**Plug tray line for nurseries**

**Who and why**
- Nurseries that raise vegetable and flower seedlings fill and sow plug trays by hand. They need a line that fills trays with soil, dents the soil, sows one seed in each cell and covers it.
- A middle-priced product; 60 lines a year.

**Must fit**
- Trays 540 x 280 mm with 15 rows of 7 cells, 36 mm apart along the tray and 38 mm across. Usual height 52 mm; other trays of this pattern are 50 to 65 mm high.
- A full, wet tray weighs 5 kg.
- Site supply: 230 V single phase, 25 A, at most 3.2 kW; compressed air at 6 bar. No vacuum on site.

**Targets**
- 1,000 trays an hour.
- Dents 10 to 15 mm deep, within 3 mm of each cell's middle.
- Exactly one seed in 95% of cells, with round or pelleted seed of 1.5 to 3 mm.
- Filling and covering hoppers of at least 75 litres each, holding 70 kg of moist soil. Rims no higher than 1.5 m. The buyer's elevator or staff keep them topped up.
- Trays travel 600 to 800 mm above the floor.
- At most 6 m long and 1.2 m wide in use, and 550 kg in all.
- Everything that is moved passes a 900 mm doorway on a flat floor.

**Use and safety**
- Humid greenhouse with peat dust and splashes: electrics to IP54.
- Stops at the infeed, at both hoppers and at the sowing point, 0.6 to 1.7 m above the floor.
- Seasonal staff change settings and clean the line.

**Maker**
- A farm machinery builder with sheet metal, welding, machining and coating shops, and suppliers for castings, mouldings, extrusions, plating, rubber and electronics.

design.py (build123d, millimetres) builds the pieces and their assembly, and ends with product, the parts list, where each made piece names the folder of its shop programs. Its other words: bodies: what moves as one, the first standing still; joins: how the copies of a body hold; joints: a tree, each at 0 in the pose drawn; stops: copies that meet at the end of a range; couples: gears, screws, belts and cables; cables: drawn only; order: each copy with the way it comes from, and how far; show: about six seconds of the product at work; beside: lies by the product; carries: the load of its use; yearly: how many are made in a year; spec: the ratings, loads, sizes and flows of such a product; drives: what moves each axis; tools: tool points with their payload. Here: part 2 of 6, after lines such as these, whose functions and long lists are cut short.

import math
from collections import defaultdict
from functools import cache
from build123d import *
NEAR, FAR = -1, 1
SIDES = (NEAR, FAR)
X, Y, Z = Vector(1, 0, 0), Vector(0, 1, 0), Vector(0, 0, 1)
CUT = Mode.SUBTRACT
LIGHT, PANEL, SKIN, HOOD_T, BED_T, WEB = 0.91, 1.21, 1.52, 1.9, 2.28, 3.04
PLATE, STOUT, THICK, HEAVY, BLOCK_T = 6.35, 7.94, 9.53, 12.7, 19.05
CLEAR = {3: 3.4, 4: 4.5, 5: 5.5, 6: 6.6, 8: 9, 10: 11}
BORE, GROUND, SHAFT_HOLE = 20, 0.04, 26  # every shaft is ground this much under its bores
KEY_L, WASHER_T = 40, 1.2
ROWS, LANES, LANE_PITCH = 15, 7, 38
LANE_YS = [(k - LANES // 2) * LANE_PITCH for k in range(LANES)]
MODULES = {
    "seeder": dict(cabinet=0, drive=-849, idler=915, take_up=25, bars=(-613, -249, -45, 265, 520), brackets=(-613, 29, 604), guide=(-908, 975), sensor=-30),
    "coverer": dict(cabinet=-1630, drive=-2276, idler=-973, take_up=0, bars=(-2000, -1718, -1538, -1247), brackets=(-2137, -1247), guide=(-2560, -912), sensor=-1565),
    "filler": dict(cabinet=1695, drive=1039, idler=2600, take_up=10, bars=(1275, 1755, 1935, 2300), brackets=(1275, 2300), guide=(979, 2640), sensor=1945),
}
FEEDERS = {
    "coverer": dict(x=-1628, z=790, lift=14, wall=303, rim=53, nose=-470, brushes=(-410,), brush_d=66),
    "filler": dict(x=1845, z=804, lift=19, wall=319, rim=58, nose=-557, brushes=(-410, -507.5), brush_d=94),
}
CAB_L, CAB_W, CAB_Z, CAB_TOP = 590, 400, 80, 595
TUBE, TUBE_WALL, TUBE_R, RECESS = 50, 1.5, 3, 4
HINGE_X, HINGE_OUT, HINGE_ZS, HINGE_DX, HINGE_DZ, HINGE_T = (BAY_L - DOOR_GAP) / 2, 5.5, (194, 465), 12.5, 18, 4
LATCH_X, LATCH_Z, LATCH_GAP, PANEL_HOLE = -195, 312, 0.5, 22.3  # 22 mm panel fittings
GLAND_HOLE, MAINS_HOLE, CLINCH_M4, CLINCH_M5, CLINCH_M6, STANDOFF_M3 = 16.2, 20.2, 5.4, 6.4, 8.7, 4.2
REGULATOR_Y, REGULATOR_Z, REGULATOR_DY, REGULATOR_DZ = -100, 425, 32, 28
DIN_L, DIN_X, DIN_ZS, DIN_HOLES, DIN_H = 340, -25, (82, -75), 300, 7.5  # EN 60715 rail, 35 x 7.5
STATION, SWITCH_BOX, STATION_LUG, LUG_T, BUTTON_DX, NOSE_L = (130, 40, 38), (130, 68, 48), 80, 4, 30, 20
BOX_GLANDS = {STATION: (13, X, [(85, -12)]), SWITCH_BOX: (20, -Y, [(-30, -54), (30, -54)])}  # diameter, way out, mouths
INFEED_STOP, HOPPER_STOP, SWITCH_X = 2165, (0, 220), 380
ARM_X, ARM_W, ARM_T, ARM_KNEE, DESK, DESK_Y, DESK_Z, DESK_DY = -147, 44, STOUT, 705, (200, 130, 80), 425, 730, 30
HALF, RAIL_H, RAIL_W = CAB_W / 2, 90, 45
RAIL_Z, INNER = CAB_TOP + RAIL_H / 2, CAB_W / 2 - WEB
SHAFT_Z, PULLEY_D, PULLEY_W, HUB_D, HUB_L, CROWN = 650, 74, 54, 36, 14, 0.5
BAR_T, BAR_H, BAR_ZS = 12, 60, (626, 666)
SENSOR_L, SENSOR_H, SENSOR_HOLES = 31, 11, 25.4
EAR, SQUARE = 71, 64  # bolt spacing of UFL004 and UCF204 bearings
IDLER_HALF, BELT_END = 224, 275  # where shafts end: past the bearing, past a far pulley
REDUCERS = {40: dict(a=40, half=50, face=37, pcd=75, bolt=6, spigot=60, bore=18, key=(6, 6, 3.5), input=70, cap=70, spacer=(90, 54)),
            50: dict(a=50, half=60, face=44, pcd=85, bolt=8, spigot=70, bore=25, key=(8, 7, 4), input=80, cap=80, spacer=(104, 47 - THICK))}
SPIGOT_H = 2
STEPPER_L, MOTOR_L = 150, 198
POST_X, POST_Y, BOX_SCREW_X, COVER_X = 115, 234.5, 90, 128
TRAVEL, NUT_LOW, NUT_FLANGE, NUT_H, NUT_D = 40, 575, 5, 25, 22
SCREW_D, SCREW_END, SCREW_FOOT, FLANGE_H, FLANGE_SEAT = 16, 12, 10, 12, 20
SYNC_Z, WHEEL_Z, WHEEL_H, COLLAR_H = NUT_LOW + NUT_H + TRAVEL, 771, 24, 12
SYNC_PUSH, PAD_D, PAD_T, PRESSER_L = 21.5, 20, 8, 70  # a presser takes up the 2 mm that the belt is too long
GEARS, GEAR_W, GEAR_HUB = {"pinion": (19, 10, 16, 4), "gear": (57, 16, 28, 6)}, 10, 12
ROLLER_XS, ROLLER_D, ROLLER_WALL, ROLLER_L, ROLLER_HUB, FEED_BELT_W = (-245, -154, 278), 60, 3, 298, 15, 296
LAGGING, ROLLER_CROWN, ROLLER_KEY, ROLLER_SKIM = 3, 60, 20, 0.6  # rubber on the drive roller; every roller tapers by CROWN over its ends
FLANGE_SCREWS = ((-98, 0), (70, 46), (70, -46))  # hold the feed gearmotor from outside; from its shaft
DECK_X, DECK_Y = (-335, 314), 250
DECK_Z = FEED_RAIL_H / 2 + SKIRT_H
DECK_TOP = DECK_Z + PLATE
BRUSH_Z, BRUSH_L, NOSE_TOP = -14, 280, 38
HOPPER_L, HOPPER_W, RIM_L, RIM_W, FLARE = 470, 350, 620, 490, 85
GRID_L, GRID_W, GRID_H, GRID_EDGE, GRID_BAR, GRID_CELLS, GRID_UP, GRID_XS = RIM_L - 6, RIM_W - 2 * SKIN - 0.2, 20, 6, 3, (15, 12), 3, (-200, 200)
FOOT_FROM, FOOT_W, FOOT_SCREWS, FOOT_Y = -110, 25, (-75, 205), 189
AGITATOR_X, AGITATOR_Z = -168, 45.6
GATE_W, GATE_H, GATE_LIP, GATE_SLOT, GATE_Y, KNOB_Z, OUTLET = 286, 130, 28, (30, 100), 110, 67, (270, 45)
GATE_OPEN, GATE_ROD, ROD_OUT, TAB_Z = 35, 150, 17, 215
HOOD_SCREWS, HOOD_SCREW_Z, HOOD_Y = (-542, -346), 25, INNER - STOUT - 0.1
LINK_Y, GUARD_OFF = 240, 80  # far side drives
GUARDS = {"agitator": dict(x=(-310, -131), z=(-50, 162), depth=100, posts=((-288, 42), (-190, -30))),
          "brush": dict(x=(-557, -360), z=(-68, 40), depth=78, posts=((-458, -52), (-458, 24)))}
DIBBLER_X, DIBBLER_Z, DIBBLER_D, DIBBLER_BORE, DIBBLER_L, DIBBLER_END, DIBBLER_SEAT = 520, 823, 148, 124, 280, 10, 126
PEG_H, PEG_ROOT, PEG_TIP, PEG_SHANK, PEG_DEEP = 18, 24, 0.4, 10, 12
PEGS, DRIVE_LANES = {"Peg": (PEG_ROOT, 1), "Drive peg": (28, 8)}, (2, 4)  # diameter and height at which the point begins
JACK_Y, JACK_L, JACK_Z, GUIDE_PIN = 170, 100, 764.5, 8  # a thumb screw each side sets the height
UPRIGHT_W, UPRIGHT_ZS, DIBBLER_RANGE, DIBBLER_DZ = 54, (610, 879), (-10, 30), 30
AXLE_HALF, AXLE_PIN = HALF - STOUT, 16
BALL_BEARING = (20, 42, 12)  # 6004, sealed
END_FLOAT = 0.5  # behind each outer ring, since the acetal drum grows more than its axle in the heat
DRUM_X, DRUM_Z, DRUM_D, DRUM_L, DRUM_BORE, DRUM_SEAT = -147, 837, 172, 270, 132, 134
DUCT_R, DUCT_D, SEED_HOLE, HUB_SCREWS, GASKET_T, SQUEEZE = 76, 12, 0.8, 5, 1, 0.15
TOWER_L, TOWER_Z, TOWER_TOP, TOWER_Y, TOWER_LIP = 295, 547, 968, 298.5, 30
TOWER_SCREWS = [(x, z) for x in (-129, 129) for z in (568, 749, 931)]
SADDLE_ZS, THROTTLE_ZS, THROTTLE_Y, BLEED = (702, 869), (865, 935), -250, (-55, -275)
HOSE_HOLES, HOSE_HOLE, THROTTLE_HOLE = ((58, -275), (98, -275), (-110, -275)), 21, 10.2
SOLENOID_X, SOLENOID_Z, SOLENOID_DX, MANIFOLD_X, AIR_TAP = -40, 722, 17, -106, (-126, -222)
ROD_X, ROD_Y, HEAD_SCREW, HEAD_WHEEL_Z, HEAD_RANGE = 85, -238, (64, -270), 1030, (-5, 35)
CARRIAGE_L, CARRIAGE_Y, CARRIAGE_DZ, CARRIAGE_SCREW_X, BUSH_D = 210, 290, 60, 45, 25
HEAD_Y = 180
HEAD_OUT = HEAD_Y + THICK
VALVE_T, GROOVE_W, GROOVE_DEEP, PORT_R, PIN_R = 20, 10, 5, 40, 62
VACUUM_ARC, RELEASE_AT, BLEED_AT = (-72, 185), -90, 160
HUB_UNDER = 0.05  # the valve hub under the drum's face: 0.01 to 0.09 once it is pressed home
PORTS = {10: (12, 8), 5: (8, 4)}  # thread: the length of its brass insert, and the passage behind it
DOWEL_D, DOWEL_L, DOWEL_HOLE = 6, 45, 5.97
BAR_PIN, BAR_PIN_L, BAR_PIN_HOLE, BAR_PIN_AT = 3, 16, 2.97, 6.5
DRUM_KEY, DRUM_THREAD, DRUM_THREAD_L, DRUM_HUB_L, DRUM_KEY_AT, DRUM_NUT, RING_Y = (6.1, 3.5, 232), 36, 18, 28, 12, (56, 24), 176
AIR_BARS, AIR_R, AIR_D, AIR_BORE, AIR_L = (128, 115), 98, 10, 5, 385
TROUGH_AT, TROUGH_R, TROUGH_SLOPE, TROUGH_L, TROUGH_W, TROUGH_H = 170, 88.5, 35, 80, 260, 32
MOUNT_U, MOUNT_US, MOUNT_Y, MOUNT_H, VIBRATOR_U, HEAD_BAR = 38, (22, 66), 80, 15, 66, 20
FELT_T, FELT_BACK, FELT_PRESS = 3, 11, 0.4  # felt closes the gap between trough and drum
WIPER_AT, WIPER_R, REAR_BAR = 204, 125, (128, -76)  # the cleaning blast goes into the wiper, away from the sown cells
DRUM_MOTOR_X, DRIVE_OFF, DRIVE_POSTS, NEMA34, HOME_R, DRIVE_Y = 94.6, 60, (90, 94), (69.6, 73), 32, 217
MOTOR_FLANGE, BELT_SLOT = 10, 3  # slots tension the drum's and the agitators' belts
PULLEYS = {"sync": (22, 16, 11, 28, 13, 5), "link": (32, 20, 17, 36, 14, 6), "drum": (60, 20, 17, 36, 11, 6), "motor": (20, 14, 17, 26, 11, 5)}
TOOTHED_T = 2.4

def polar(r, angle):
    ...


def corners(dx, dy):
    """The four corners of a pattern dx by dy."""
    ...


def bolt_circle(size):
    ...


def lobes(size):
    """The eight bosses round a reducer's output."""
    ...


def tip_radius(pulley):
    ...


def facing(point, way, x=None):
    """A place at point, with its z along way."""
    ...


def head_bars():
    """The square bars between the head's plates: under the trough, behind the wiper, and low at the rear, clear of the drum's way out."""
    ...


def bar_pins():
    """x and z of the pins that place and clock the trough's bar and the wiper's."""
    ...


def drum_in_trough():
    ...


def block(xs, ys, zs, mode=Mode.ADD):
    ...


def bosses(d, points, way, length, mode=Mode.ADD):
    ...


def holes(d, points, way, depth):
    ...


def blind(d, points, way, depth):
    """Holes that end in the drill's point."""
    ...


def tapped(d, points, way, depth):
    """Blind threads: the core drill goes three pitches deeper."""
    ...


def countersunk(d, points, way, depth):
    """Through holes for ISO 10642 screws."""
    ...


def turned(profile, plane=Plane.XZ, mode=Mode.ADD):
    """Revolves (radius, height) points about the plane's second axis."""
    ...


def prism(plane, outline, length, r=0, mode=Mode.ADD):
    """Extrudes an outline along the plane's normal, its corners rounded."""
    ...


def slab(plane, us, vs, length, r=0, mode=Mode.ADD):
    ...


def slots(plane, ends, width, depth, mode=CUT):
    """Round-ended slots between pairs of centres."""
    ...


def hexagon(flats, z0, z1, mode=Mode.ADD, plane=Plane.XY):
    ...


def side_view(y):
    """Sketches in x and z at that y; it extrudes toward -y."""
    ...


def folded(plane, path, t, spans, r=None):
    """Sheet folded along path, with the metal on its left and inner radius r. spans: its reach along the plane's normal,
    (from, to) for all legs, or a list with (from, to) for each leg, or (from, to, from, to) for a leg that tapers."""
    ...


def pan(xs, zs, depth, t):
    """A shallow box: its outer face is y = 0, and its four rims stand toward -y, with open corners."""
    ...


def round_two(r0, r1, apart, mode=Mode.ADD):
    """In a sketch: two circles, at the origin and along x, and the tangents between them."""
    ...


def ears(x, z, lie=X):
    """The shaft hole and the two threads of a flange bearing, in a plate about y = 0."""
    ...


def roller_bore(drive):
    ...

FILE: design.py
@cache
def make_roller_hub(drive):
    """Pressed into the tube from z = 0 on, 0.08 tight, and held on the shaft by a set screw: no weld lies where the shaft bends."""
    bore = REDUCERS[50]["bore"] if drive else BORE
    r, b = roller_bore(drive) + ROLLER_SKIM + 0.04, bore / 2
    with BuildPart() as part:
        turned([(b + 0.5, -HUB_L), (b + 7.5, -HUB_L), (b + 8, 0.5 - HUB_L), (b + 8, 0), (r - 0.5, 0), (r, 0.5), (r, ROLLER_HUB - 1), (r - 1, ROLLER_HUB),
                (b + 0.5, ROLLER_HUB), (b, ROLLER_HUB - 0.5), (b, 0.5 - HUB_L)])
        holes(8, [(0, b + 8, -HUB_L / 2)], -Y, b + 8)
        if drive:
            w, h, seat = REDUCERS[50]["key"]
            block((0, b + h - seat + 0.3), (-w / 2, w / 2), (-HUB_L, ROLLER_HUB), CUT)
    return part.part


@cache
def make_reducer_flange():
    """Screwed to the feed gearmotor at the bench; the two come off together."""
    half = [(-110, 14), (-40, 56), (79, 56), (79, 40), (59, 14)]
    with BuildPart() as part:
        prism(side_view(0), half + [(x, -z) for x, z in half[::-1]], THICK, 5)
        holes(REDUCERS[50]["bore"] + 9, [(0, 0, 0)], -Y, THICK)
        countersunk(8, [(x, 0, z) for x, z in bolt_circle(50)], -Y, THICK)
        holes(CLEAR[8] + 0.5, [(x, 0, z) for x, z in FLANGE_SCREWS], -Y, THICK)
    return part.part


@cache
def make_reducer_spacer(size):
    g = REDUCERS[size]
    r, length, b = g["spacer"][0] / 2, g["spacer"][1], g["spigot"] / 2 + 0.03
    with BuildPart() as part:
        turned([(b + 0.5, 0), (r - 0.5, 0), (r, 0.5), (r, length - 0.5), (r - 0.5, length), (b + 0.5, length), (b, length - 0.5), (b, 0.5)])
        holes(CLEAR[g["bolt"]], [(x, y, 0) for x, y in bolt_circle(size)], Z, length)
    return part.part


@cache
def make_hopper_side(feeder, side):
    """Stands on z = 0: foot, wall, flare and rim."""
    f, x, rim, y = FEEDERS[feeder], HOPPER_L / 2, RIM_L / 2, -HOPPER_W / 2
    path = [(-RIM_W / 2, f["wall"] + FLARE + f["rim"]), (-RIM_W / 2, f["wall"] + FLARE), (y, f["wall"]), (y, SKIN), (y - FOOT_W, SKIN)]
    with BuildPart() as part:
        folded(Plane.YZ, path, SKIN, [(-rim, rim), (-rim, rim, -x, x), (-x, x), (FOOT_FROM, x)])
        block((-x, FOOT_FROM - 2), (y, y + SKIN), (0, 3 * SKIN))
        slots(side_view(y + SKIN), [((FOOT_FROM - 1, SKIN), (FOOT_FROM - 1, 3 * SKIN))], 2, SKIN)
        slots(Plane.XY, [((x - BELT_SLOT, -FOOT_Y), (x + BELT_SLOT, -FOOT_Y)) for x in FOOT_SCREWS], CLEAR[6], SKIN)
        holes(SHAFT_HOLE, [(AGITATOR_X, y, AGITATOR_Z)], Y, SKIN)
        holes(CLEAR[10], [(AGITATOR_X + dx, y, AGITATOR_Z + dz) for dx, dz in corners(SQUARE, SQUARE)], Y, SKIN)
        holes(CLEAR[6], [(x, -RIM_W / 2, f["wall"] + FLARE + GRID_UP + GRID_H / 2) for x in GRID_XS], Y, SKIN)
        if side == FAR:
            holes(CLINCH_M5, [(HOPPER_STOP[0] + s * STATION_LUG, y, HOPPER_STOP[1]) for s in SIDES], Y, SKIN)
            mirror(about=Plane.XZ, mode=Mode.REPLACE)
    return part.part


@cache
def make_hopper_end(feeder):
    """Lies between the sides; the gate covers its window."""
    f, x, y, rim = FEEDERS[feeder], -HOPPER_L / 2, HOPPER_W / 2 - SKIN - 0.2, RIM_W / 2 - SKIN
    path = [(-RIM_L / 2, f["wall"] + FLARE + f["rim"]), (-RIM_L / 2, f["wall"] + FLARE), (x, f["wall"]), (x, 0)]
    with BuildPart() as part:
        folded(Plane.XZ, path, SKIN, [(-rim, rim), (1.4 - rim, rim - 1.4, -y, y), (-y, y)])
        slab(Plane.YZ.offset(x), (-OUTLET[0] / 2, OUTLET[0] / 2), (-10, OUTLET[1]), SKIN, 5, CUT)
        holes(CLINCH_M6, [(x, s * GATE_Y, KNOB_Z) for s in SIDES], X, SKIN)
    return part.part


@cache
def make_hopper_grid():
    """Flat bars on edge, standing on z = 0; the long edge bars are tapped."""
    pitch = [(size - 2 * GRID_EDGE + GRID_BAR) / n for size, n in zip((GRID_L, GRID_W), GRID_CELLS)]
    with BuildPart() as part:
        block((-GRID_L / 2, GRID_L / 2), (-GRID_W / 2, GRID_W / 2), (0, GRID_H))
        with BuildSketch():
            with GridLocations(*pitch, *GRID_CELLS):
                Rectangle(pitch[0] - GRID_BAR, pitch[1] - GRID_BAR)
        extrude(amount=GRID_H, mode=CUT)
        for s in SIDES:
            holes(6, [(x, s * GRID_W / 2, GRID_H / 2) for x in GRID_XS], -Y * s, GRID_EDGE)
    return part.part


@cache
def make_bearing_pad():
    with BuildPart() as part:
        slab(side_view(THICK / 2), (-43, 43), (-43, 43), THICK, 8)
        holes(BORE + 2, [(0, -THICK, 0)], Y, 2 * THICK)
        holes(10, [(x, -THICK, z) for x, z in corners(SQUARE, SQUARE)], Y, 2 * THICK)
    return part.part


@cache
def make_gate():
    """Lies against x = 0, its lip toward -x."""
    with BuildPart() as part:
        folded(Plane.XZ, [(0, 0), (0, GATE_H), (-GATE_LIP, GATE_H)], BED_T, (-GATE_W / 2, GATE_W / 2))
        slots(Plane.YZ.offset(-BED_T), [((s * GATE_Y, GATE_SLOT[0] + 0.3), (s * GATE_Y, GATE_SLOT[1] - 0.3)) for s in SIDES], CLEAR[6], BED_T)
        holes(CLEAR[6], [(-ROD_OUT, 0, GATE_H)], -Z, BED_T)
    return part.part


@cache
def make_brush_hood():
    front, back, y = FEEDERS["filler"]["nose"] - 3, DECK_X[0] - 3, HOOD_Y
    gap = 2 * HOOD_T + 0.8
    with BuildPart() as part:
        folded(Plane.XZ, [(back, NOSE_TOP), (front, NOSE_TOP), (front, -56)], HOOD_T, (gap - y, y - gap))
        folded(Plane.YZ, [(y, 18.5), (y, NOSE_TOP), (-y, NOSE_TOP), (-y, 18.5)], HOOD_T, (front + gap, back))
        holes(CLINCH_M4, [(x, -y, HOOD_SCREW_Z) for x in HOOD_SCREWS], Y, 2 * y)
    return part.part


@cache
def make_guard(kind):
    g = GUARDS[kind]
    with BuildPart() as part:
        pan(g["x"], g["z"], g["depth"], SKIN)
        holes(CLEAR[6], [(x, 0, z) for x, z in g["posts"]], -Y, SKIN)
        if kind == "agitator":  # its rims clear the head plate, the deck and two bearings
            face, edge, right = INNER + GUARD_OFF + SKIN, -g["depth"], (g["x"][1] - SKIN, g["x"][1])
            block(DECK_X, (edge, HALF - face), (g["z"][0], DECK_TOP + 2), CUT)
            block(DECK_X, (edge, DECK_Y + 2 - face), (DECK_Z - 2, DECK_TOP + 2), CUT)
            block(right, (edge, HALF - face), g["z"], CUT)
            block(right, (edge, IDLER_HALF + 2 - face), (-28, 28), CUT)
    return part.part


@cache
def make_guard_back():
    """Closes the agitator guard where it stands out beside the hopper."""
    g = GUARDS["agitator"]
    with BuildPart() as part:
        slab(side_view(SKIN), (g["x"][0] + SKIN, -HOPPER_L / 2 - 4), (DECK_TOP + 2, g["z"][1] - SKIN), SKIN, 2)
    return part.part


# ---------------------------------------------------------------- dibbler

def peg_places():
    """On the drum's face, a list for each row; the drum lies along z."""
    return [[facing((*polar(DIBBLER_D / 2, 360 * k / ROWS), y), (*polar(1, 360 * k / ROWS), 0)) for y in LANE_YS] for k in range(ROWS)]


def seated_tube(d, bore, seat, length, deep=12):
    r, b, s, z = d / 2, bore / 2, seat / 2, length / 2
    turned([(s + 0.5, -z), (r, -z), (r, z), (s + 0.5, z), (s, z - 0.5), (s, z - deep), (b, z - deep), (b, deep - z), (s, deep - z), (s, 0.5 - z)])


@cache
def make_dibbler_drum():
    with BuildPart() as part:
        seated_tube(DIBBLER_D, DIBBLER_BORE, DIBBLER_SEAT, DIBBLER_L, 13)
        with Locations(*[at for row in peg_places() for at in row]):
            Cylinder(PEG_SHANK / 2, 2 * 16, mode=CUT)
    return part.part


@cache
def make_dibbler_end():
    """Its outer face is z = 0."""
    r, s, seat, deep = DIBBLER_D / 2, DIBBLER_SEAT / 2 + 0.045, BALL_BEARING[1] / 2 - 0.03, BALL_BEARING[2] + END_FLOAT
    with BuildPart() as part:
        turned([(seat + 0.5, 0), (r - 1, 0), (r, 1), (r, DIBBLER_END), (s, DIBBLER_END), (s, DIBBLER_END + 11), (s - 0.5, DIBBLER_END + 12),
                (18, DIBBLER_END + 12), (18, deep), (seat, deep), (seat, 0.5)])
    return part.part


@cache
def make_peg(kind):
    """Its shank is knurled."""
    r, (d, h) = PEG_SHANK / 2 + 0.05, PEGS[kind]
    with BuildPart() as part:
        turned([(0, -PEG_DEEP), (r - 0.4, -PEG_DEEP), (r, 1 - PEG_DEEP), (r, 0), (PEG_ROOT / 2, 0), (d / 2, h), (PEG_TIP / 2, PEG_H), (0, PEG_H)])
    return part.part


@cache
def make_dibbler_axle():
    face = DIBBLER_L / 2 + DIBBLER_END
    shoulder, seat = face - BALL_BEARING[2], BALL_BEARING[0] / 2 + 0.005  # k5
    pin, end = AXLE_PIN / 2 + 0.02, HALF - 0.5  # 0.04 tight in its slide
    half = [(12.5, shoulder), (seat, shoulder), (seat, face), (9.5, face + 2), (9.5, AXLE_HALF), (pin, AXLE_HALF), (pin, end - 1), (pin - 0.3, end), (0, end)]
    with BuildPart() as part:
        turned([*((r, -z) for r, z in half[::-1]), *half])
        for s in SIDES:
            tapped(8, [(0, 0, s * end)], -s * Z, 16)
        holes(6, [(0, -BORE, s * JACK_Y) for s in SIDES], Y, 2 * BORE)
    return part.part


@cache
def make_upright():
    low, high = DIBBLER_Z + DIBBLER_RANGE[0] - DIBBLER_DZ, DIBBLER_Z + DIBBLER_RANGE[1]
    with BuildPart() as part:
        slab(side_view(PLATE / 2), (-UPRIGHT_W / 2, UPRIGHT_W / 2), UPRIGHT_ZS, PLATE, 2)
        holes(CLEAR[6], [(0, -PLATE, z) for z in BAR_ZS], Y, 2 * PLATE)
        slots(side_view(PLATE / 2), [((0, low + 0.2), (0, high - 0.2))], 8.4, PLATE)
    return part.part


@cache
def make_upright_lug():
    """The dibbler's thumb screw stands on it."""
    with BuildPart() as part:
        slab(Plane.XY, (-15, 15), (-HALF, 10 - JACK_Y), -PLATE, 2)
    return part.part


@cache
def make_axle_slide():
    with BuildPart() as part:
        slab(side_view(STOUT / 2), (-20, 20), (-DIBBLER_DZ - 16, 36), STOUT, 4)
        holes(AXLE_PIN, [(0, -STOUT, 0)], Y, 2 * STOUT)
        holes(6, [(0, -STOUT, -DIBBLER_DZ)], Y, 2 * STOUT)
    return part.part


# ---------------------------------------------------------------- seeding tower and head

@cache
def make_tower():
    """From under the drum's middle. The window's sill and lintel stop the carriage."""
    x, reach = TOWER_L / 2, CARRIAGE_DZ + BLOCK_T / 2
    path = [(x - TOWER_LIP, -TOWER_Y), (x, -TOWER_Y), (x, -HALF), (-x, -HALF), (-x, -TOWER_Y), (TOWER_LIP - x, -TOWER_Y)]
    with BuildPart() as part:
        folded(Plane.XY, path, WEB, (TOWER_Z, TOWER_TOP))
        slab(side_view(-HALF), (-CARRIAGE_L / 2 - 5, CARRIAGE_L / 2 + 5), (DRUM_Z - reach + HEAD_RANGE[0], DRUM_Z + reach + HEAD_RANGE[1]), WEB, 3, CUT)
        holes(CLEAR[6], [(bar - DRUM_X, -HALF, z) for bar in MODULES["seeder"]["bars"][1:3] for z in BAR_ZS], -Y, WEB)
        holes(CLINCH_M4, [(SOLENOID_X + s * SOLENOID_DX, -HALF, SOLENOID_Z) for s in SIDES], -Y, WEB)
        holes(CLINCH_M4, [(MANIFOLD_X, -HALF, SOLENOID_Z + s * SOLENOID_DX) for s in SIDES], -Y, WEB)
        holes(CLINCH_M5, [(x, -TOWER_Y, z) for x, z in TOWER_SCREWS], Y, WEB)
        holes(THROTTLE_HOLE, [(-x, THROTTLE_Y, z) for z in THROTTLE_ZS], X, WEB)
    return part.part


@cache
def make_tower_doubler():
    """Spreads the pull of the tower's four screws over its wall."""
    x = TOWER_L / 2 - TOWER_LIP - 1.5
    with BuildPart() as part:
        slab(side_view(0), (-x, x), (BAR_ZS[0] - 12, BAR_ZS[1] + 12), STOUT, 5)
        holes(CLEAR[6], [(bar - DRUM_X, 0, z) for bar in MODULES["seeder"]["bars"][1:3] for z in BAR_ZS], -Y, STOUT)
    return part.part


@cache
def make_tower_plate(top):
    x, back, front, c = TOWER_L / 2 - WEB, -HALF - WEB, WEB - TOWER_Y, WEB + 1
    with BuildPart() as part:
        prism(Plane.XY, [(c - x, front), (x - c, front), (x, front + c), (x, back - c), (x - c, back), (c - x, back), (-x, back - c), (-x, front + c)], HEAVY)
        rods = [(s * ROD_X, ROD_Y, 0) for s in SIDES]
        if top:
            holes(BORE, rods, Z, HEAVY)
            holes(FLANGE_SEAT, [(*HEAD_SCREW, 0)], Z, HEAVY)
            holes(12, [(*BLEED, 0)], Z, HEAVY)
            holes(10, [(*AIR_TAP, 0)], Z, HEAVY)  # M10 x 1
        else:
            countersunk(8, rods, Z, HEAVY)
            holes(HOSE_HOLE, [(x, y, 0) for x, y in HOSE_HOLES], Z, HEAVY)
            slab(Plane.XY, (-62, 32), (front + 16, back - 16), HEAVY, 8, CUT)  # seed and water drop out here
    return part.part


@cache
def make_tower_cover():
    with BuildPart() as part:
        slab(side_view(0), (-TOWER_L / 2, TOWER_L / 2), (TOWER_Z, TOWER_TOP), SKIN, 2)
        holes(CLEAR[5], [(x, 0, z) for x, z in TOWER_SCREWS + [(0, z) for z in SADDLE_ZS]], -Y, SKIN)
    return part.part


@cache
def make_carriage_block():
    """The hoses drop through its notch."""
    x, back, front = CARRIAGE_L / 2, -HEAD_OUT, -CARRIAGE_Y
    with BuildPart() as part:
        prism(Plane.XY.offset(-BLOCK_T / 2), [(-x, back), (-x, front), (-62, front), (-62, -218), (40, -218), (40, front), (x, front), (x, back)], BLOCK_T, 6)
        holes(BUSH_D, [(s * ROD_X, ROD_Y, -BLOCK_T) for s in SIDES], Z, 2 * BLOCK_T)
        holes(NUT_D, [(*HEAD_SCREW, -BLOCK_T)], Z, 2 * BLOCK_T)
        tapped(8, [(s * CARRIAGE_SCREW_X, back, 0) for s in SIDES], -Y, 18)
    return part.part


def valve_ports():
    """x, z and thread of the vacuum, release, cleaning and bleed ports."""
    return [(0, PORT_R, 10), (*polar(PORT_R, RELEASE_AT), 10), (*polar(DUCT_R, WIPER_AT), 5), (*polar(DUCT_R, BLEED_AT), 5)]


@cache
def make_drum_plate(side):
    def through(d, places):
        holes(d, [(x, -THICK, z) for x, z in places], Y, 2 * THICK)

    air = [polar(AIR_R, a) for a in AIR_BARS]
    with BuildPart() as part:
        prism(side_view(THICK / 2), [(-148, -55), (-113, -90), (140, -90), (140, 95), (-30, 102), (-80, 102), (-148, 34)], THICK, 8)
        ears(0, 0)
        through(CLEAR[8], [(at.position.X, at.position.Z) for at in head_bars()])
        through(BAR_PIN_HOLE, bar_pins())
        if side == NEAR:
            through(CLEAR[8], corners(2 * CARRIAGE_SCREW_X, 2 * CARRIAGE_DZ))
            through(DOWEL_HOLE, [(s * PIN_R, 0) for s in SIDES])
            through(CLEAR[6], air)
            for x, z, thread in valve_ports():
                through(thread + 7, [(x, z)])
        else:
            through(AIR_D + 0.2, air)
            through(6, corners(*DRIVE_POSTS))
    return part.part


@cache
def make_head_bar():
    h = HEAD_BAR / 2
    with BuildPart() as part:
        block((-h, h), (-HEAD_Y, HEAD_Y), (-h, h))
        for s in SIDES:
            tapped(8, [(0, s * HEAD_Y, 0)], -s * Y, 18)
            blind(BAR_PIN + 0.1, [(k * BAR_PIN_AT, s * HEAD_Y, k * BAR_PIN_AT) for k in SIDES], -s * Y, 8)
        holes(5, [(0, s * MOUNT_Y, h) for s in SIDES], -Z, HEAD_BAR)
    return part.part


def hub_screws():
    return [polar(DUCT_R, 180 / ROWS + 360 * k / HUB_SCREWS) for k in range(HUB_SCREWS)]


@cache
def make_seed_drum():
    """A duct under each row of seed holes."""
    with BuildPart() as part:
        seated_tube(DRUM_D, DRUM_BORE, DRUM_SEAT, DRUM_L)
        with PolarLocations(DUCT_R, ROWS):
            Cylinder(DUCT_D / 2, DRUM_L, mode=CUT)
        with Locations(*[facing((*polar(DUCT_R, a), y), (*polar(1, a), 0)) for a in range(0, 360, 360 // ROWS) for y in LANE_YS]):
            Cylinder(SEED_HOLE / 2, 12, align=(Align.CENTER, Align.CENTER, Align.MIN), mode=CUT)
        tapped(5, [(x, y, DRUM_L / 2) for x, y in hub_screws()], -Z, 13)
    return part.part


@cache
def make_valve_hub():
    """Its face closes the valve plate's straight grooves, and keeps vacuum from blow air; the plate bears on the ring of ducts."""
    r, b = DRUM_SEAT / 2 + 0.04, BORE / 2
    with BuildPart() as part:
        turned([(b + 0.5, HUB_UNDER), (r, HUB_UNDER), (r, 11), (r - 0.4, 12), (b + 1, 12), (b, 11), (b, HUB_UNDER + 0.5)])
    return part.part


@cache
def make_drive_hub():
    """Its flange closes the ducts; its boss is threaded M36 x 1.5, and holds the pin that rides in the shaft's keyway."""
    r, s, b, hub, end = DRUM_D / 2, DRUM_SEAT / 2 - 0.03, BORE / 2, DRUM_THREAD / 2, DRUM_HUB_L
    with BuildPart() as part:
        turned([(b + 0.5, -7), (s - 0.5, -7), (s, -6.5), (s, 0), (r, 0), (r, 7.5), (r - 0.5, 8), (hub, 8), (hub, end - 1), (hub - 1, end), (b + 0.5, end), (b, end - 0.5), (b, -6.5)])
        holes(CLEAR[5], [(x, y, 0) for x, y in hub_screws()], Z, 8)
        holes(DOWEL_HOLE, [(hub, 0, DRUM_KEY_AT)], -X, hub)
    return part.part


@cache
def make_drum_nut():
    """Knurled. Screwed out against the thrust ring at z = 0, it pushes the drum onto the valve plate: 5 mm load the springs."""
    (d, length), t = DRUM_NUT, DRUM_THREAD / 2
    with BuildPart() as part:
        turned([(t, -length), (d / 2 - 1, -length), (d / 2, 1 - length), (d / 2, -1), (d / 2 - 1, 0), (t, 0)])
    return part.part


@cache
def make_thrust_ring():
    """Between the drum's nut and the far bearing's inner ring."""
    b, r, flange, length = BORE / 2 + 0.05, SHAFT_HOLE / 2 - 0.5, DRUM_THREAD / 2 + 4, HEAD_OUT + 1 - RING_Y
    with BuildPart() as part:
        turned([(b + 0.5, 0), (flange - 0.5, 0), (flange, 0.5), (flange, 3), (r, 3), (r, length - 0.3), (r - 0.3, length), (b + 0.5, length), (b, length - 0.5), (b, 0.5)])
    return part.part


@cache
def make_drum_gasket():
    with BuildPart() as part:
        bosses(DRUM_D, [(0, 0, 0)], Z, GASKET_T)
        holes(DRUM_SEAT + 1, [(0, 0, 0)], Z, GASKET_T)
        holes(CLEAR[5], [(x, y, 0) for x, y in hub_screws()], Z, GASKET_T)
    return part.part


def valve_grooves():
    """The straight grooves from the vacuum and release ports out to the ducts. The plate's y is the line's -z."""
    return [(polar(PORT_R, -a), polar(DUCT_R, -a)) for a in (90, RELEASE_AT)]


@cache
def make_valve_plate():
    """Its face is z = 0. The arc holds vacuum from the trough over the top, the lower groove releases, and a plain hole cleans."""
    r, b = DRUM_D / 2 - 1, BORE / 2 + 0.15
    with BuildPart() as part:
        turned([(b, 0), (r, 0), (r, 1 - VALVE_T), (r - 1, -VALVE_T), (b + 0.5, -VALVE_T), (b, 0.5 - VALVE_T)])
        with BuildSketch():
            with BuildLine(mode=Mode.PRIVATE) as middle:
                CenterArc((0, 0), DUCT_R, -VACUUM_ARC[1], VACUUM_ARC[1] - VACUUM_ARC[0])
            SlotArc(middle.edges()[0], GROOVE_W)
        extrude(amount=-GROOVE_DEEP, mode=CUT)
        slots(Plane.XY, valve_grooves(), GROOVE_W, -GROOVE_DEEP)
        for x, z, thread in valve_ports():
            length, passage = PORTS[thread]
            blind(thread + 1, [(x, -z, -VALVE_T)], Z, length + 0.5)
            holes(passage, [(x, -z, -VALVE_T)], Z, VALVE_T)
        blind(DOWEL_D + 0.5, [(s * PIN_R, 0, -VALVE_T) for s in SIDES], Z, 12)
    return part.part


SPRING_D, SPRING_WIRE, SPRING_FREE = 12.5, 2, 30  # 93 N each: three times what the 2 bar blast needs to lift the plate
SPRING_L = HEAD_Y - DRUM_L / 2 - VALVE_T


@cache
def make_valve_spring():
    with BuildPart() as part:
        bosses(SPRING_D, [(0, 0, 0)], Z, SPRING_L)
        holes(SPRING_D - 2 * SPRING_WIRE, [(0, 0, 0)], Z, SPRING_L)
    return part.part


@cache
def make_air_bar():
    """A jet over each lane, toward +x. The screw that holds it plugs one end, and air comes in at the other."""
    with BuildPart() as part:
        bosses(AIR_D, [(0, 0, 0)], Z, AIR_L)
        holes(AIR_BORE, [(0, 0, 0)], Z, AIR_L)
        holes(6, [(0, 0, 0), (0, 0, AIR_L - 12)], Z, 12)
        holes(1, [(0, 0, HEAD_Y + y) for y in LANE_YS], X, AIR_D)
    return part.part


@cache
def make_trough():
    """The edge of its floor is x = 0; floor and cheeks keep 2.5 from the drum, and slots set how the felt presses."""
    y, axis = TROUGH_W / 2, drum_in_trough()
    with BuildPart() as part:
        folded(Plane.YZ, [(-y, TROUGH_H), (-y, -SKIN), (y, -SKIN), (y, TROUGH_H)], SKIN, (0, TROUGH_L))
        holes(2 * TROUGH_R - 0.6, [(axis.X, -y, axis.Z)], Y, TROUGH_W)
        slots(Plane.XY, [((u - 1.5, s * MOUNT_Y), (u + 1.5, s * MOUNT_Y)) for u in MOUNT_US for s in SIDES], CLEAR[5], -SKIN)
        holes(CLEAR[5], [(VIBRATOR_U, 0, 0)], -Z, SKIN)
    return part.part


@cache
def make_trough_foot():
    with BuildPart() as part:
        slab(Plane.XY, (MOUNT_US[0] - 10, MOUNT_US[1] + 10), (-10, 10), -PLATE, 4)
        holes(5, [(u, 0, 0) for u in MOUNT_US], -Z, PLATE)
        countersunk(5, [(MOUNT_U, 0, 0)], -Z, PLATE)
    return part.part


@cache
def make_trough_lip():
    """Glued under the floor."""
    axis = drum_in_trough()
    edge = axis.X + math.sqrt((DRUM_D / 2 - FELT_PRESS)**2 - (axis.Z + SKIN)**2)
    with BuildPart() as part:
        slab(Plane.XY.offset(-SKIN), (edge, FELT_BACK), (-TROUGH_W / 2, TROUGH_W / 2), -FELT_T)
    return part.part


@cache
def make_cheek_seal():
    """Glued outside a cheek."""
    axis = drum_in_trough()
    with BuildPart() as part:
        slab(side_view(FELT_T / 2), (-FELT_BACK, 2 * FELT_BACK), (-SKIN - FELT_T, TROUGH_H), FELT_T)
        holes(DRUM_D - 2 * FELT_PRESS, [(axis.X, -FELT_T, axis.Z)], Y, 2 * FELT_T)
    return part.part


@cache
def make_drive_guard():
    """Covers the drum's belt and carries its motor."""
    square, pilot = NEMA34
    with BuildPart() as part:
        pan((-66, 146), (-66, 66), 55, WEB)
        holes(pilot + 0.3, [(DRUM_MOTOR_X, 0, 0)], -Y, WEB)
        holes(CLINCH_M5, [(DRUM_MOTOR_X + x, 0, z) for x, z in corners(square, square)], -Y, WEB)
        slots(side_view(0), [((x - BELT_SLOT, z), (x + BELT_SLOT, z)) for x, z in corners(*DRIVE_POSTS)], CLEAR[6], WEB)
        holes(8, [(0, 0, HOME_R)], -Y, WEB)  # M8 x 1
        holes(BORE + 2 * BELT_SLOT + 1, [(0, 0, 0)], -Y, WEB)
        slots(Plane.XY.offset(66 - WEB), [((0, -41), (0, -29))], 8, WEB)  # a key reaches the set screws here
    return part.part


# ---------------------------------------------------------------- standard parts

def shank(d, length, top=0):
    return [(0, -length), (d / 2 - 0.12 * min(d, 5), -length), (d / 2, 0.12 * min(d, 5) - length), (d / 2, top)]


@cache
def make_cap_screw(d, length):
    """ISO 4762."""
    head, key = {3: (5.5, 2.5), 4: (7, 3), 5: (8.5, 4), 6: (10, 5), 8: (13, 6), 10: (16, 8)}[d]
    with BuildPart() as part:
        turned([*shank(d, length), (head / 2, 0), (head / 2, 0.9 * d), (head / 2 - 0.09 * d, d), (0, d)])
        hexagon(key, 0.45 * d, d, CUT)
    return part.part


@cache
def make_button_screw(d, length):
    """ISO 7380."""
    head, key = {3: (5.7, 2), 4: (7.6, 2.5), 5: (9.5, 3), 6: (10.5, 4), 8: (14, 5)}[d]
    h = 0.55 * d
    with BuildPart() as part:
        turned([*shank(d, length), (head / 2, 0), (head / 2, 0.15 * h), (0.45 * head, 0.42 * h), (0.62 * key, h), (0, h)])
        hexagon(key, 0.4 * h, h, CUT)
    return part.part


@cache
def make_flat_screw(d, length):
    """ISO 10642."""
    with BuildPart() as part:
        turned([*shank(d, length, -0.62 * d), (1.12 * d, 0), (0, 0)])
        hexagon({5: 3, 8: 5}[d], -0.44 * d, 0, CUT)
    return part.part


@cache
def make_set_screw(d, length):
    """ISO 4026."""
    with BuildPart() as part:
        turned([*shank(d, length), (0, 0)])
        hexagon(d / 2, -0.39 * length, 0, CUT)
    return part.part


@cache
def make_hex_bolt(d, length):
    """ISO 4017."""
    flats, h = {6: (10, 4), 8: (13, 5.3)}[d]
    with BuildPart() as part:
        turned([*shank(d, length), (0, 0)])
        hexagon(flats, 0, h)
    return part.part


@cache
def make_tapping_screw():
    with BuildPart() as part:
        turned([(0, -9.5), (0.4, -9.5), (2.1, -6.14), (2.1, 0), (4, 0), (4, 2), (2.6, 3.49), (0, 3.49)])
        block((-2, 2), (-0.4, 0.4), (1.8, 4), CUT)
        block((-0.4, 0.4), (-2, 2), (1.8, 4), CUT)
    return part.part


@cache
def make_nut(d, flats, h):
    with BuildPart() as part:
        hexagon(flats, 0, h)
        holes(d, [(0, 0, 0)], Z, h)
    return part.part


@cache
def make_ring(d, bore, z0, z1):
    """Washers, bushes, standoffs and bearing rings."""
    with BuildPart() as part:
        turned([(bore / 2, z0), (d / 2, z0), (d / 2, z1), (bore / 2, z1)])
    return part.part


@cache
def make_collared(bore, d, length, collar, h):
    """Clinch nuts: the collar stands on z = 0."""
    with BuildPart() as part:
        turned([(bore / 2, -length), (d / 2, -length), (d / 2, 0), (collar / 2, 0), (collar / 2, h), (bore / 2, h)])
    return part.part


@cache
def make_pin(d, z0, z1):
    with BuildPart() as part:
        turned([(0, z0), (0.4 * d, z0), (d / 2, z0 + d / 10), (d / 2, z1 - d / 10), (0.4 * d, z1), (0, z1)])
    return part.part


@cache
def make_key(size, length=KEY_L):
    w, h, _ = REDUCERS[size]["key"]
    with BuildPart() as part:
        slots(Plane.YZ, [((0, (w - length) / 2), (0, (length - w) / 2))], w, h, Mode.ADD)
    return part.part


@cache
def make_gland(d=16, bore=9):
    r, b = d / 2, bore / 2
    with BuildPart() as part:
        turned([(b, -8), (r, -8), (r, 0), (r - 0.4, 0), (r - 0.4, 5.5), (r + 2.6, 5.5), (r + 2.6, 19), (r - 0.4, 25), (b, 25)])
        hexagon(d + 3, 0, 3.5)
        holes(bore, [(0, 0, 0)], Z, 4)
    return part.part


@cache
def make_grommet(d, bore, t):
    r, b = d / 2, bore / 2
    with BuildPart() as part:
        turned([(b, -2), (r, -2), (r + 1, 0), (r, 0), (r, t), (r + 3, t), (r + 3, t + 2), (b, t + 2)])
    return part.part


@cache
def make_hex_standoff(length):
    with BuildPart() as part:
        hexagon(10, 0, length)
        turned([*shank(6, 6), (0, 0)])
        holes(6, [(0, 0, length)], -Z, 14)
    return part.part

@cache
def make_star_knob(d, length):
    with BuildPart() as part:
        turned([*shank(d, length), (1.2 * d, 0), (1.2 * d, 10), (0, 10)])
        with BuildSketch(Plane.XY.offset(10)):
            Circle(2.7 * d)
            with PolarLocations(3.1 * d, 6):
                Circle(0.9 * d, mode=CUT)
        extrude(amount=10)
    return part.part


@cache
def make_thumb_screw():
    with BuildPart() as part:
        turned([*shank(6, JACK_L), (6, 0), (6, 4), (11, 4), (12, 5), (12, 11), (11, 12), (0, 12)])
        with PolarLocations(12.4, 18):
            Cylinder(1.2, 30, mode=CUT)
    return part.part


@cache
def make_shoulder_screw():
    """ISO 7379; the shoulder ends at z = 0."""
    with BuildPart() as part:
        turned([*shank(6, 11), (3.99, 0), (3.99, GUIDE_PIN), (6.5, GUIDE_PIN), (6.5, GUIDE_PIN + 5), (6, GUIDE_PIN + 5.5), (0, GUIDE_PIN + 5.5)])
        hexagon(4, GUIDE_PIN + 2.5, GUIDE_PIN + 5.5, CUT)
    return part.part


@cache
def make_pull_knob():
    """Smooth, since it turns with the drum."""
    with BuildPart() as part:
        turned([*shank(8, 12), (9, 0), (7, 12), (16, 18), (16, 24), (12, 28), (0, 28)])
    return part.part


@cache
def make_handwheel():
    b = SCREW_END / 2
    with BuildPart() as part:
        turned([(b, 0), (12, 0), (12, 12), (26, 15), (30, 16), (30, WHEEL_H - 1.5), (28.5, WHEEL_H), (b, WHEEL_H)])
        with PolarLocations(31.5, 12):
            Cylinder(3, 2 * WHEEL_H, mode=CUT)
        holes(5, [(12, 0, 6)], -X, 12)
    return part.part


@cache
def make_collar():
    with BuildPart() as part:
        turned([(SCREW_D / 2, 0), (14, 0), (14, COLLAR_H), (SCREW_D / 2, COLLAR_H)])
        holes(6, [(14, 0, COLLAR_H / 2)], -X, 14)
    return part.part


# ---------------------------------------------------------------- bought units: bearings, belts, brushes

OVAL_FLANGE, SQUARE_FLANGE = 8, 12


def bearing_room(height):
    turned([(0, 0), (14.1, 0), (14.1, 2.9), (17.1, 2.9), (17.1, 13.1), (14.1, 13.1), (14.1, height - 1), (19, height - 1), (19, height), (0, height)], mode=CUT)


@cache
def make_oval_housing():
    with BuildPart() as part:
        with BuildSketch():
            round_two(27.5, 9.5, EAR / 2)
            mirror(about=Plane.YZ)
        extrude(amount=OVAL_FLANGE)
        turned([(0, OVAL_FLANGE), (26, OVAL_FLANGE), (24, 16), (0, 16)])
        bearing_room(16)
        holes(10, [(s * EAR / 2, 0, 0) for s in SIDES], Z, OVAL_FLANGE)
    return part.part


@cache
def make_square_housing():
    with BuildPart() as part:
        slab(Plane.XY, (-43, 43), (-43, 43), SQUARE_FLANGE, 11)
        turned([(0, SQUARE_FLANGE), (33, SQUARE_FLANGE), (29, 25), (0, 25)])
        bearing_room(25)
        holes(12, [(x, y, 0) for x, y in corners(SQUARE, SQUARE)], Z, SQUARE_FLANGE)
    return part.part


@cache
def make_bearing_insert(height):
    with BuildPart() as part:
        turned([(BORE / 2, 1), (14, 1), (14, 3), (17, 3), (17, 13), (14, 13), (14, height), (BORE / 2, height)])
        holes(5, [(14, 0, height - 4)], -X, 14)
    return part.part


@cache
def make_belt(r0, r1, apart, t, width):
    with BuildPart() as part:
        with BuildSketch():
            round_two(r0 + t, r1 + t, apart)
            round_two(r0, r1, apart, CUT)
        extrude(amount=width / 2, both=True)
    return part.part


@cache
def make_sync_belt():
    """The presser pushes in its run on the +y side."""
    apart = 2 * POST_Y
    with BuildPart() as part:
        for r, mode in ((tip_radius("sync") + TOOTHED_T, Mode.ADD), (tip_radius("sync"), CUT)):
            x, y = polar(r, 90 - math.degrees(math.atan2(SYNC_PUSH, POST_Y - PAD_D / 2)))
            with BuildSketch():
                Polygon((0, -r), (apart, -r), (apart - x, y), (POST_Y + PAD_D / 2, r - SYNC_PUSH), (POST_Y - PAD_D / 2, r - SYNC_PUSH), (x, y), align=None)
                with Locations((0, 0), (apart, 0)):
                    Circle(r)
            extrude(amount=4.5, both=True, mode=mode)
    return part.part


@cache
def make_presser():
    """The pad's face is z = 0."""
    with BuildPart() as part:
        turned([*shank(6, PAD_T + PRESSER_L, -PAD_T), (PAD_D / 2, -PAD_T), (PAD_D / 2, -1.5), (PAD_D / 2 - 3, 0), (0, 0)])
        hexagon(3, -PAD_T - PRESSER_L, 3 - PAD_T - PRESSER_L, CUT)
    return part.part


@cache
def make_gear(kind):
    """Involute teeth of 20 degrees, 0.1 thin; one points to +x, and the hub stands on z = 0."""
    teeth, bore, hub, screw = GEARS[kind]
    pitch, lean = teeth / 2, math.radians(20)
    base, root, tip = pitch * math.cos(lean), pitch - 1.25, pitch + 1

    def flank(r, s):
        angle = math.acos(min(base / r, 1))
        return polar(r, s * math.degrees((math.pi / 2 - 0.1) / teeth + math.tan(lean) - lean - math.tan(angle) + angle))

    with BuildSketch() as tooth:
        with BuildLine():
            for s in SIDES:
                ThreePointArc(*(flank(r, s) for r in (root - 0.1, pitch, tip)))
            for r in (root - 0.1, tip):
                Line(flank(r, -1), flank(r, 1))
        make_face()
    with BuildPart() as part:
        with BuildSketch(Plane.XY.offset(GEAR_HUB)):
            Circle(root)
            with PolarLocations(0, teeth):
                add(tooth.sketch)
        extrude(amount=GEAR_W, dir=Z)
        bosses(hub, [(0, 0, 0)], Z, GEAR_HUB)
        holes(bore, [(0, 0, 0)], Z, GEAR_HUB + GEAR_W)
        holes(screw, [(hub / 2, 0, GEAR_HUB / 2)], -X, hub / 2)
    return part.part


@cache
def make_toothed_pulley(kind):
    """The hub stands on z = 0."""
    (teeth, bore, width, hub, hub_l, screw), r = PULLEYS[kind], tip_radius(kind)
    with BuildPart() as part:
        with BuildSketch(Plane.XY.offset(hub_l + 1)):
            Circle(r)
            with PolarLocations(r - 0.6, teeth):
                Circle(1.5, mode=CUT)
        extrude(amount=width)
        bosses(2 * r + 5, [(0, 0, hub_l), (0, 0, hub_l + 1 + width)], Z, 1)
        bosses(hub, [(0, 0, 0)], Z, hub_l)
        holes(bore, [(0, 0, 0)], Z, hub_l + width + 2)
        holes(screw, [(hub / 2, 0, hub_l / 2)], -X, hub / 2)
        if kind == "drum":
            holes(10, [(HOME_R, 0, hub_l)], Z, width + 2)  # the home switch sees this hole
    return part.part


@cache
def make_brush(d):
    """Sixteen rows of bristles on a core with two collars."""
    with BuildPart() as part:
        with BuildSketch():
            with PolarLocations(d / 4, 16):
                Rectangle(d / 2 - 0.2, 3.5)
        extrude(amount=BRUSH_L / 2, both=True)
        Cylinder(HUB_D / 2, BRUSH_L + 2 * HUB_L)
        Cylinder(BORE / 2, BRUSH_L + 2 * HUB_L, mode=CUT)
        holes(6, [(HUB_D / 2, 0, s * (BRUSH_L + HUB_L) / 2) for s in SIDES], -X, HUB_D / 2)
    return part.part


@cache
def make_wiper():
    axis = WIPER_R - HEAD_BAR / 2
    with BuildPart() as part:
        block((-10, 10), (-TROUGH_W / 2, TROUGH_W / 2), (0, 5))
        for s in SIDES:
            block((s * 6, s * 9), (-TROUGH_W / 2, TROUGH_W / 2), (5, axis - DRUM_D / 2 + 1))
        holes(DRUM_D, [(0, -TROUGH_W / 2, axis)], Y, TROUGH_W)
        holes(CLEAR[5], [(0, s * MOUNT_Y, 0) for s in SIDES], Z, 5)
    return part.part


# ---------------------------------------------------------------- bought units: gearmotors

@cache
def make_reducer_case(size, stepper):
    """The output lies along y, the worm above it, and the motor is toward +x."""
    g = REDUCERS[size]
    a, h, face, end = g["a"], g["half"], g["face"], g["input"]
    top, side = a + 0.6 * h - 5, face - 2
    with BuildPart() as part:
        slab(side_view(side), (-h, h), (-h, top), 2 * side, 7)
        for s in SIDES:
            for x in (-1, 1):
                block((x * (h - 3), x * h), (s * 5, s * (side - 6)), (14 - h, a - 26), CUT)  # between the ribs
            block((12 - h, h - 12), (s * 5, s * (side - 6)), (top - 3, top), CUT)
            block((12 - h, h - 12), (s * 5, s * (side - 6)), (-h, 3 - h), CUT)
            bosses(g["pcd"] + 4, [(0, s * side, 0)], s * Y, 2)
            bosses(2.2 * g["bolt"] + 3, [(x, s * side, z) for x, z in lobes(size)], s * Y, 2)
            bosses(g["spigot"], [(0, s * face, 0)], s * Y, SPIGOT_H)
            holes(g["bolt"], [(x, s * face, z) for x, z in bolt_circle(size)], -s * Y, 14)
        bosses(46, [(-h - 2, 0, a)], X, end + h - 4)
        if stepper:
            slab(Plane.YZ.offset(end - 8), (-28.5, 28.5), (a - 28.5, a + 28.5), 8, 5)
        else:
            turned([(0, h), (30, h), (48, end - 9), (63, end - 8), (63, end), (0, end)], Plane((0, 0, a), x_dir=Y, z_dir=-Z))
        holes(2 * a - 14, [(0, -14, 0)], Y, 28)
        holes(g["bore"] + 12.2, [(0, -h, 0)], Y, 2 * h)
        holes(24, [(-24, 0, a)], X, 48)
        holes(12.2, [(5 - h, 0, a)], X, end + h)
    return part.part


@cache
def make_worm_wheel(size):
    """Bronze wheel on its hollow shaft, along z; the keyway faces +x."""
    g = REDUCERS[size]
    half, b, r = g["face"] + SPIGOT_H, g["bore"] / 2, g["a"] - 9.5
    with BuildPart() as part:
        side = [(b, half), (b + 6, half), (b + 6, 13.9), (b + 11, 13.9), (b + 11, 9), (r, 9)]
        turned([*((x, -z) for x, z in side), *side[::-1]])
        w, h, seat = g["key"]
        block((0, b + h - seat + 0.3), (-w / 2, w / 2), (-half, half), CUT)
    return part.part


@cache
def make_worm_rotor(size, stepper):
    """Worm and motor rotor, along z from the output's axis."""
    g = REDUCERS[size]
    r, z0, z1 = (17, g["input"] + 14, g["input"] + 98) if stepper else (26, g["input"] + 40, g["input"] + 100)
    with BuildPart() as part:
        turned([(0, 5.1 - g["half"]), (6, 5.1 - g["half"]), (6, -23.9), (9, -23.9), (9, 23.9), (6, 23.9), (6, z0), (r, z0), (r, z1), (6, z1), (6, z1 + 18), (0, z1 + 18)])
    return part.part


@cache
def make_reducer_cap(size):
    g = REDUCERS[size]
    r, inner = g["pcd"] / 2 - 0.95 * g["bolt"], g["spigot"] / 2 + 0.1
    with BuildPart() as part:
        bosses(g["cap"], [(0, 0, 0)], Z, 4)
        bosses(2.2 * g["bolt"], [(x, y, 0) for x, y in lobes(size)], Z, 4)
        turned([(0, 4), (r, 4), (r - 2, 15), (r - 6, 18), (0, 19)])
        turned([(0, 0), (inner, 0), (inner, 2.2), (r - 2, 2.2), (r - 4, 14), (0, 16)], mode=CUT)
        holes(CLEAR[g["bolt"]], [(x, y, 0) for x, y in bolt_circle(size)], Z, 4)
    return part.part


def stepper_body(half, z0, z1, corner):
    prism(Plane.XY.offset(z0), [(x * a, y * b) for x, y, order in ((1, 1, 1), (-1, 1, -1), (-1, -1, 1), (1, -1, -1))
                                for a, b in ((half, half - corner), (half - corner, half))[::order]], z1 - z0)


@cache
def make_conveyor_stepper():
    """NEMA 23, with its encoder behind; the cable leaves toward +x."""
    with BuildPart() as part:
        slab(Plane.XY, (-28.5, 28.5), (-28.5, 28.5), 6, 4)
        stepper_body(28.5, 6, 122, 6)
        stepper_body(27, 122, STEPPER_L, 4)
        bosses(14, [(26, 0, 95)], X, 10)
        holes(12.2, [(0, 0, 0)], Z, 117)
        holes(35, [(0, 0, 13)], Z, 86)
    return part.part


MOTOR_GLAND = (-57, 84, 85)


@cache
def make_induction_motor():
    """Frame 63; the terminal box is toward +y."""
    with BuildPart() as part:
        turned([(0, 0), (63, 0), (63, 8), (48, 12), (48, 22), (52, 24), (52, 128), (63, 128), (63, MOTOR_L - 22), (50, MOTOR_L), (0, MOTOR_L)])
        with Locations((0, 0, 76)):
            with PolarLocations(55, 24):
                Box(12, 3, 100)
        slab(side_view(98), (-40, 40), (42, 122), 52, 7)
        slab(side_view(104), (-42, 42), (40, 124), 6, 8)
        bosses(7, [(x, 104, 82 + z) for x, z in corners(66, 66)], Y, 2)
        bosses(19, [MOTOR_GLAND], X, 18)
        holes(12.2, [(0, 0, 0)], Z, 119)
        holes(53, [(0, 0, 39)], Z, 62)
        with Locations((0, 0, MOTOR_L)):
            with PolarLocations(30, 12):
                Box(26, 6, 4, mode=CUT)
    return part.part


@cache
def make_drum_stepper():
    """NEMA 34; its face is z = 0, and the cable leaves toward -y."""
    square, pilot = NEMA34
    with BuildPart() as part:
        slab(Plane.XY, (-43, 43), (-43, 43), MOTOR_FLANGE, 7)
        stepper_body(43, MOTOR_FLANGE, 80, 24)
        bosses(pilot, [(0, 0, 0)], -Z, 1.6)
        bosses(14, [(0, -42, 66)], -Y, 10)
        holes(CLEAR[5], [(x, y, 0) for x, y in corners(square, square)], Z, MOTOR_FLANGE)
        holes(14.2, [(0, 0, -2)], Z, 78)
        holes(53, [(0, 0, 14)], Z, 52)
    return part.part


@cache
def make_drum_rotor():
    with BuildPart() as part:
        turned([(0, -35.5), (6.99, -35.5), (6.99, 14.1), (26, 14.1), (26, 65.9), (6.99, 65.9), (6.99, 75), (0, 75)])
    return part.part


# ---------------------------------------------------------------- bought units: castors and door fittings

CASTOR_WHEEL = (-25, 27.5)


@cache
def make_castor_fork():
    top, (x, z) = CAB_Z, CASTOR_WHEEL
    with BuildPart() as part:
        turned([(0, 62), (27, 62), (31, 68), (31, top), (5, top), (5, top + 15), (0, top + 15)])
        for y in (-13, 16):
            prism(side_view(y), [(x - 9, z - 8), (x + 9, z - 8), (42, 48), (42, 63), (-24, 63)], 3, 4)
        block((14, 42), (-14, 14), (46, 63))
        bosses(8, [(x, -18, z)], Y, 36)
        turned([(0, 0), (22, 0), (22, 6), (6, 12), (6, 32), (13, 32), (13, 40), (6, 40), (6, 47), (0, 47)], Plane((30, 0, 0), x_dir=X, z_dir=-Y))
    return part.part


@cache
def make_castor_wheel():
    r = CASTOR_WHEEL[1]
    with BuildPart() as part:
        turned([(4, -13), (9, -13), (9, -9), (r - 7, -9), (r - 7, -12), (r - 2, -12), (r, -9), (r, 9), (r - 2, 12), (r - 7, 12), (r - 7, 9), (9, 9), (9, 13), (4, 13)])
    return part.part


@cache
def make_hinge_leaf(s):
    """s = 1: the frame's leaf, with the pin; s = -1: the door's."""
    knuckles = [(-28, -14.1), (14.1, 28)] if s > 0 else [(-14, 14)]
    with BuildPart() as part:
        block((s * 5.6, s * 21.5), (HINGE_OUT - HINGE_T, HINGE_OUT), (-28, 28))
        for z0, z1 in knuckles:
            bosses(10, [(0, 0, z0)], Z, z1 - z0)
            block((0, s * 6), (HINGE_OUT - HINGE_T, HINGE_OUT - 0.2), (z0, z1))
        bosses(5 if s > 0 else 5.1, [(0, 0, -15)], Z, 30, Mode.ADD if s > 0 else CUT)
        holes(4.5, [(s * HINGE_DX, 0, z) for z in (-HINGE_DZ, HINGE_DZ)], Y, HINGE_OUT)
    return part.part


@cache
def make_latch_case():
    """It lies on the door at z = 0, its barrel toward -z and its plate up along y."""
    with BuildPart() as part:
        slab(Plane.XY, (-14, 14), (-22, 66), 6, 10)
        slab(Plane.XY.offset(6), (-9, 9), (14, 60), 3, 5)
        turned([(0, 0), (11, 0), (11, -16), (9, -16), (9, -TUBE), (0, -TUBE)])
        holes(12.1, [(0, 0, 6)], -Z, TUBE + 6)
    return part.part


SPINDLE_END = -TUBE - LATCH_GAP - PLATE


@cache
def make_latch_spindle():
    with BuildPart() as part:
        turned([(0, -TUBE - LATCH_GAP), (6, -TUBE - LATCH_GAP), (6, 6), (8, 6), (8, 9), (0, 9)])
        slab(Plane.XY.offset(SPINDLE_END), (-4, 4), (-4, 4), PLATE + LATCH_GAP, 0.6)
        holes(5, [(0, 0, SPINDLE_END)], Z, 12)
        block((-1, 1), (-5, 5), (7, 9), CUT)
    return part.part


# ---------------------------------------------------------------- bought units: electrics and air

DEVICES = {"Earth leakage breaker": (36, 85, 70), "Breaker": (36, 85, 70), "Contactor": (45, 80, 85), "Pump starter": (45, 110, 95), "Safety relay": (23, 99, 114),
           "PLC": (130, 90, 75), "Terminal strip": (62, 70, 60), "Signal strip": (90, 90, 75), "Control supply": (40, 125, 113), "Stepper supply": (63, 125, 113),
           "Stepper driver": (36, 118, 80), "Inverter": (68, 132, 102)}


@cache
def make_din_rail():
    half = [(0, 0), (13.5, 0), (13.5, DIN_H - 1), (17.5, DIN_H - 1), (17.5, DIN_H), (12.5, DIN_H), (12.5, 1), (0, 1)]
    with BuildPart() as part:
        prism(Plane.YZ.offset(-DIN_L / 2), half[1:-1] + [(-y, z) for y, z in half[-2:0:-1]], DIN_L)
        holes(CLEAR[5], [(s * DIN_HOLES / 2, 0, 0) for s in SIDES], Z, 1)
    return part.part


@cache
def make_device(name):
    """It hooks behind the rail's lips at z = 0; terminals are on the steps at top and bottom."""
    w, h, d = DEVICES[name]
    with BuildPart() as part:
        block((-w / 2, w / 2), (-h / 2, h / 2), (0, d - 16))
        slab(Plane.XY.offset(d - 16), (-w / 2, w / 2), (14 - h / 2, h / 2 - 14), 16, 2)
        for s in SIDES:
            prism(Plane.YZ.offset(-w / 2), [(s * 17.5, 0), (s * 19.5, 0), (s * 19.5, -7), (s * 17.7, -7), (s * 16.7, -3), (s * 16.7, -1), (s * 17.5, -1)], w)
            holes(5, [(x, s * (h / 2 - 7), d - 16) for x in range(9 - w // 2, w // 2 - 5, 18)], -Z, 4)
    return part.part


@cache
def make_control_box(size):
    """A sealed box with two lugs."""
    (w, h, d), (gland, way, mouths) = size, BOX_GLANDS[size]
    with BuildPart() as part:
        slab(Plane.XY, (-STATION_LUG - 8, STATION_LUG + 8), (-9, 9), LUG_T, 4)
        slab(Plane.XY, (-w / 2, w / 2), (-h / 2, h / 2), d, 4)
        bosses(gland, [(x, y, d / 2) for x, y in mouths], -way, NOSE_L + 4)
        holes(CLEAR[5], [(s * STATION_LUG, 0, 0) for s in SIDES], Z, LUG_T)
    return part.part


@cache
def make_button(head):
    with BuildPart() as part:
        turned([(0, 0), (15, 0), (15, 6), (11, 6), (11, 0.3 * head), (head / 2, 0.3 * head), (head / 2, 0.45 * head), (0, 0.55 * head)])
    return part.part


@cache
def make_switch_handle():
    with BuildPart() as part:
        bosses(52, [(0, 0, 0)], Z, 8)
        slab(Plane.XY.offset(8), (-26, 26), (-6, 6), 18, 4)
        holes(8, [(17, -6, 17)], Y, 12)  # for a padlock
    return part.part


PLUG_OUT, SOCKET_IN = 62, 24


@cache
def make_connector():
    """A panel socket with the link's keyed plug in it, or a panel inlet with its coupler."""
    with BuildPart() as part:
        turned([(0, -SOCKET_IN), (9, -SOCKET_IN), (9, -10), (11, -10), (11, 0), (15, 0), (15, 4), (12, 4), (12, 8), (15, 8), (15, 24), (12, 26), (12, 48), (8, PLUG_OUT), (0, PLUG_OUT)])
    return part.part


@cache
def make_touch_panel():
    """A desk case; its screen slopes toward +y, and its gland is underneath."""
    w, d, h = DESK
    with BuildPart() as part:
        prism(Plane.YZ.offset(-w / 2), [(-d / 2, 0), (d / 2, 0), (d / 2, h / 2), (-d / 2, h)], w, 5)
        slab(Plane((0, 0, 0.75 * h), x_dir=X, z_dir=(0, h / 2, d)), (22 - w / 2, w / 2 - 22), (20 - d / 2, d / 2 - 20), -1, 2, CUT)
        bosses(20, [(ARM_W, 0, 0)], -Z, NOSE_L)
        holes(6, [(0, s * DESK_DY, 0) for s in SIDES], Z, 14)
    return part.part


@cache
def make_tray_sensor():
    """Sender or receiver. It hangs under a guide, and its lens, toward +y, stands back from the tray."""
    with BuildPart() as part:
        block((-SENSOR_L / 2, SENSOR_L / 2), (-17, 3), (-SENSOR_H / 2, SENSOR_H / 2))
        bosses(7, [(0, 3, 0)], Y, 1)
        holes(3, [(s * SENSOR_HOLES / 2, 0, -SENSOR_H / 2) for s in SIDES], Z, SENSOR_H)
    return part.part


@cache
def make_home_switch():
    with BuildPart() as part:
        turned([(0, -4.5), (4, -4.5), (4, 30), (3, 30), (3, 38), (0, 38)])
        hexagon(13, 0, 4)
    return part.part


@cache
def make_regulator():
    """It hangs on a wall at x = 0."""
    with BuildPart() as part:
        slab(Plane.YZ.offset(-3), (-REGULATOR_DY - 8, REGULATOR_DY + 8), (0, REGULATOR_DZ + 8), 3, 4)
        slab(Plane.XY.offset(-24), (-50, -3), (-22, 22), 48, 6)
        turned([(0, -130), (6, -130), (6, -118), (15, -112), (18, -24), (18, 24), (20, 28), (19, 75), (0, 75)], Plane((-27, 0, 0), x_dir=X, z_dir=-Y))
        turned([(0, 0), (8, 0), (8, 14), (13, 14), (13, 52), (7, 52), (7, 80), (10, 80), (10, 100), (0, 100)], Plane((-50, 0, 0), x_dir=Z, z_dir=-Y))
        bosses(34, [(-27, -22, 0)], -Y, 18)
        bosses(12, [(-27, 22, 0)], Y, 16)
        holes(CLEAR[5], [(0, s * REGULATOR_DY, REGULATOR_DZ) for s in SIDES], -X, 3)
    return part.part
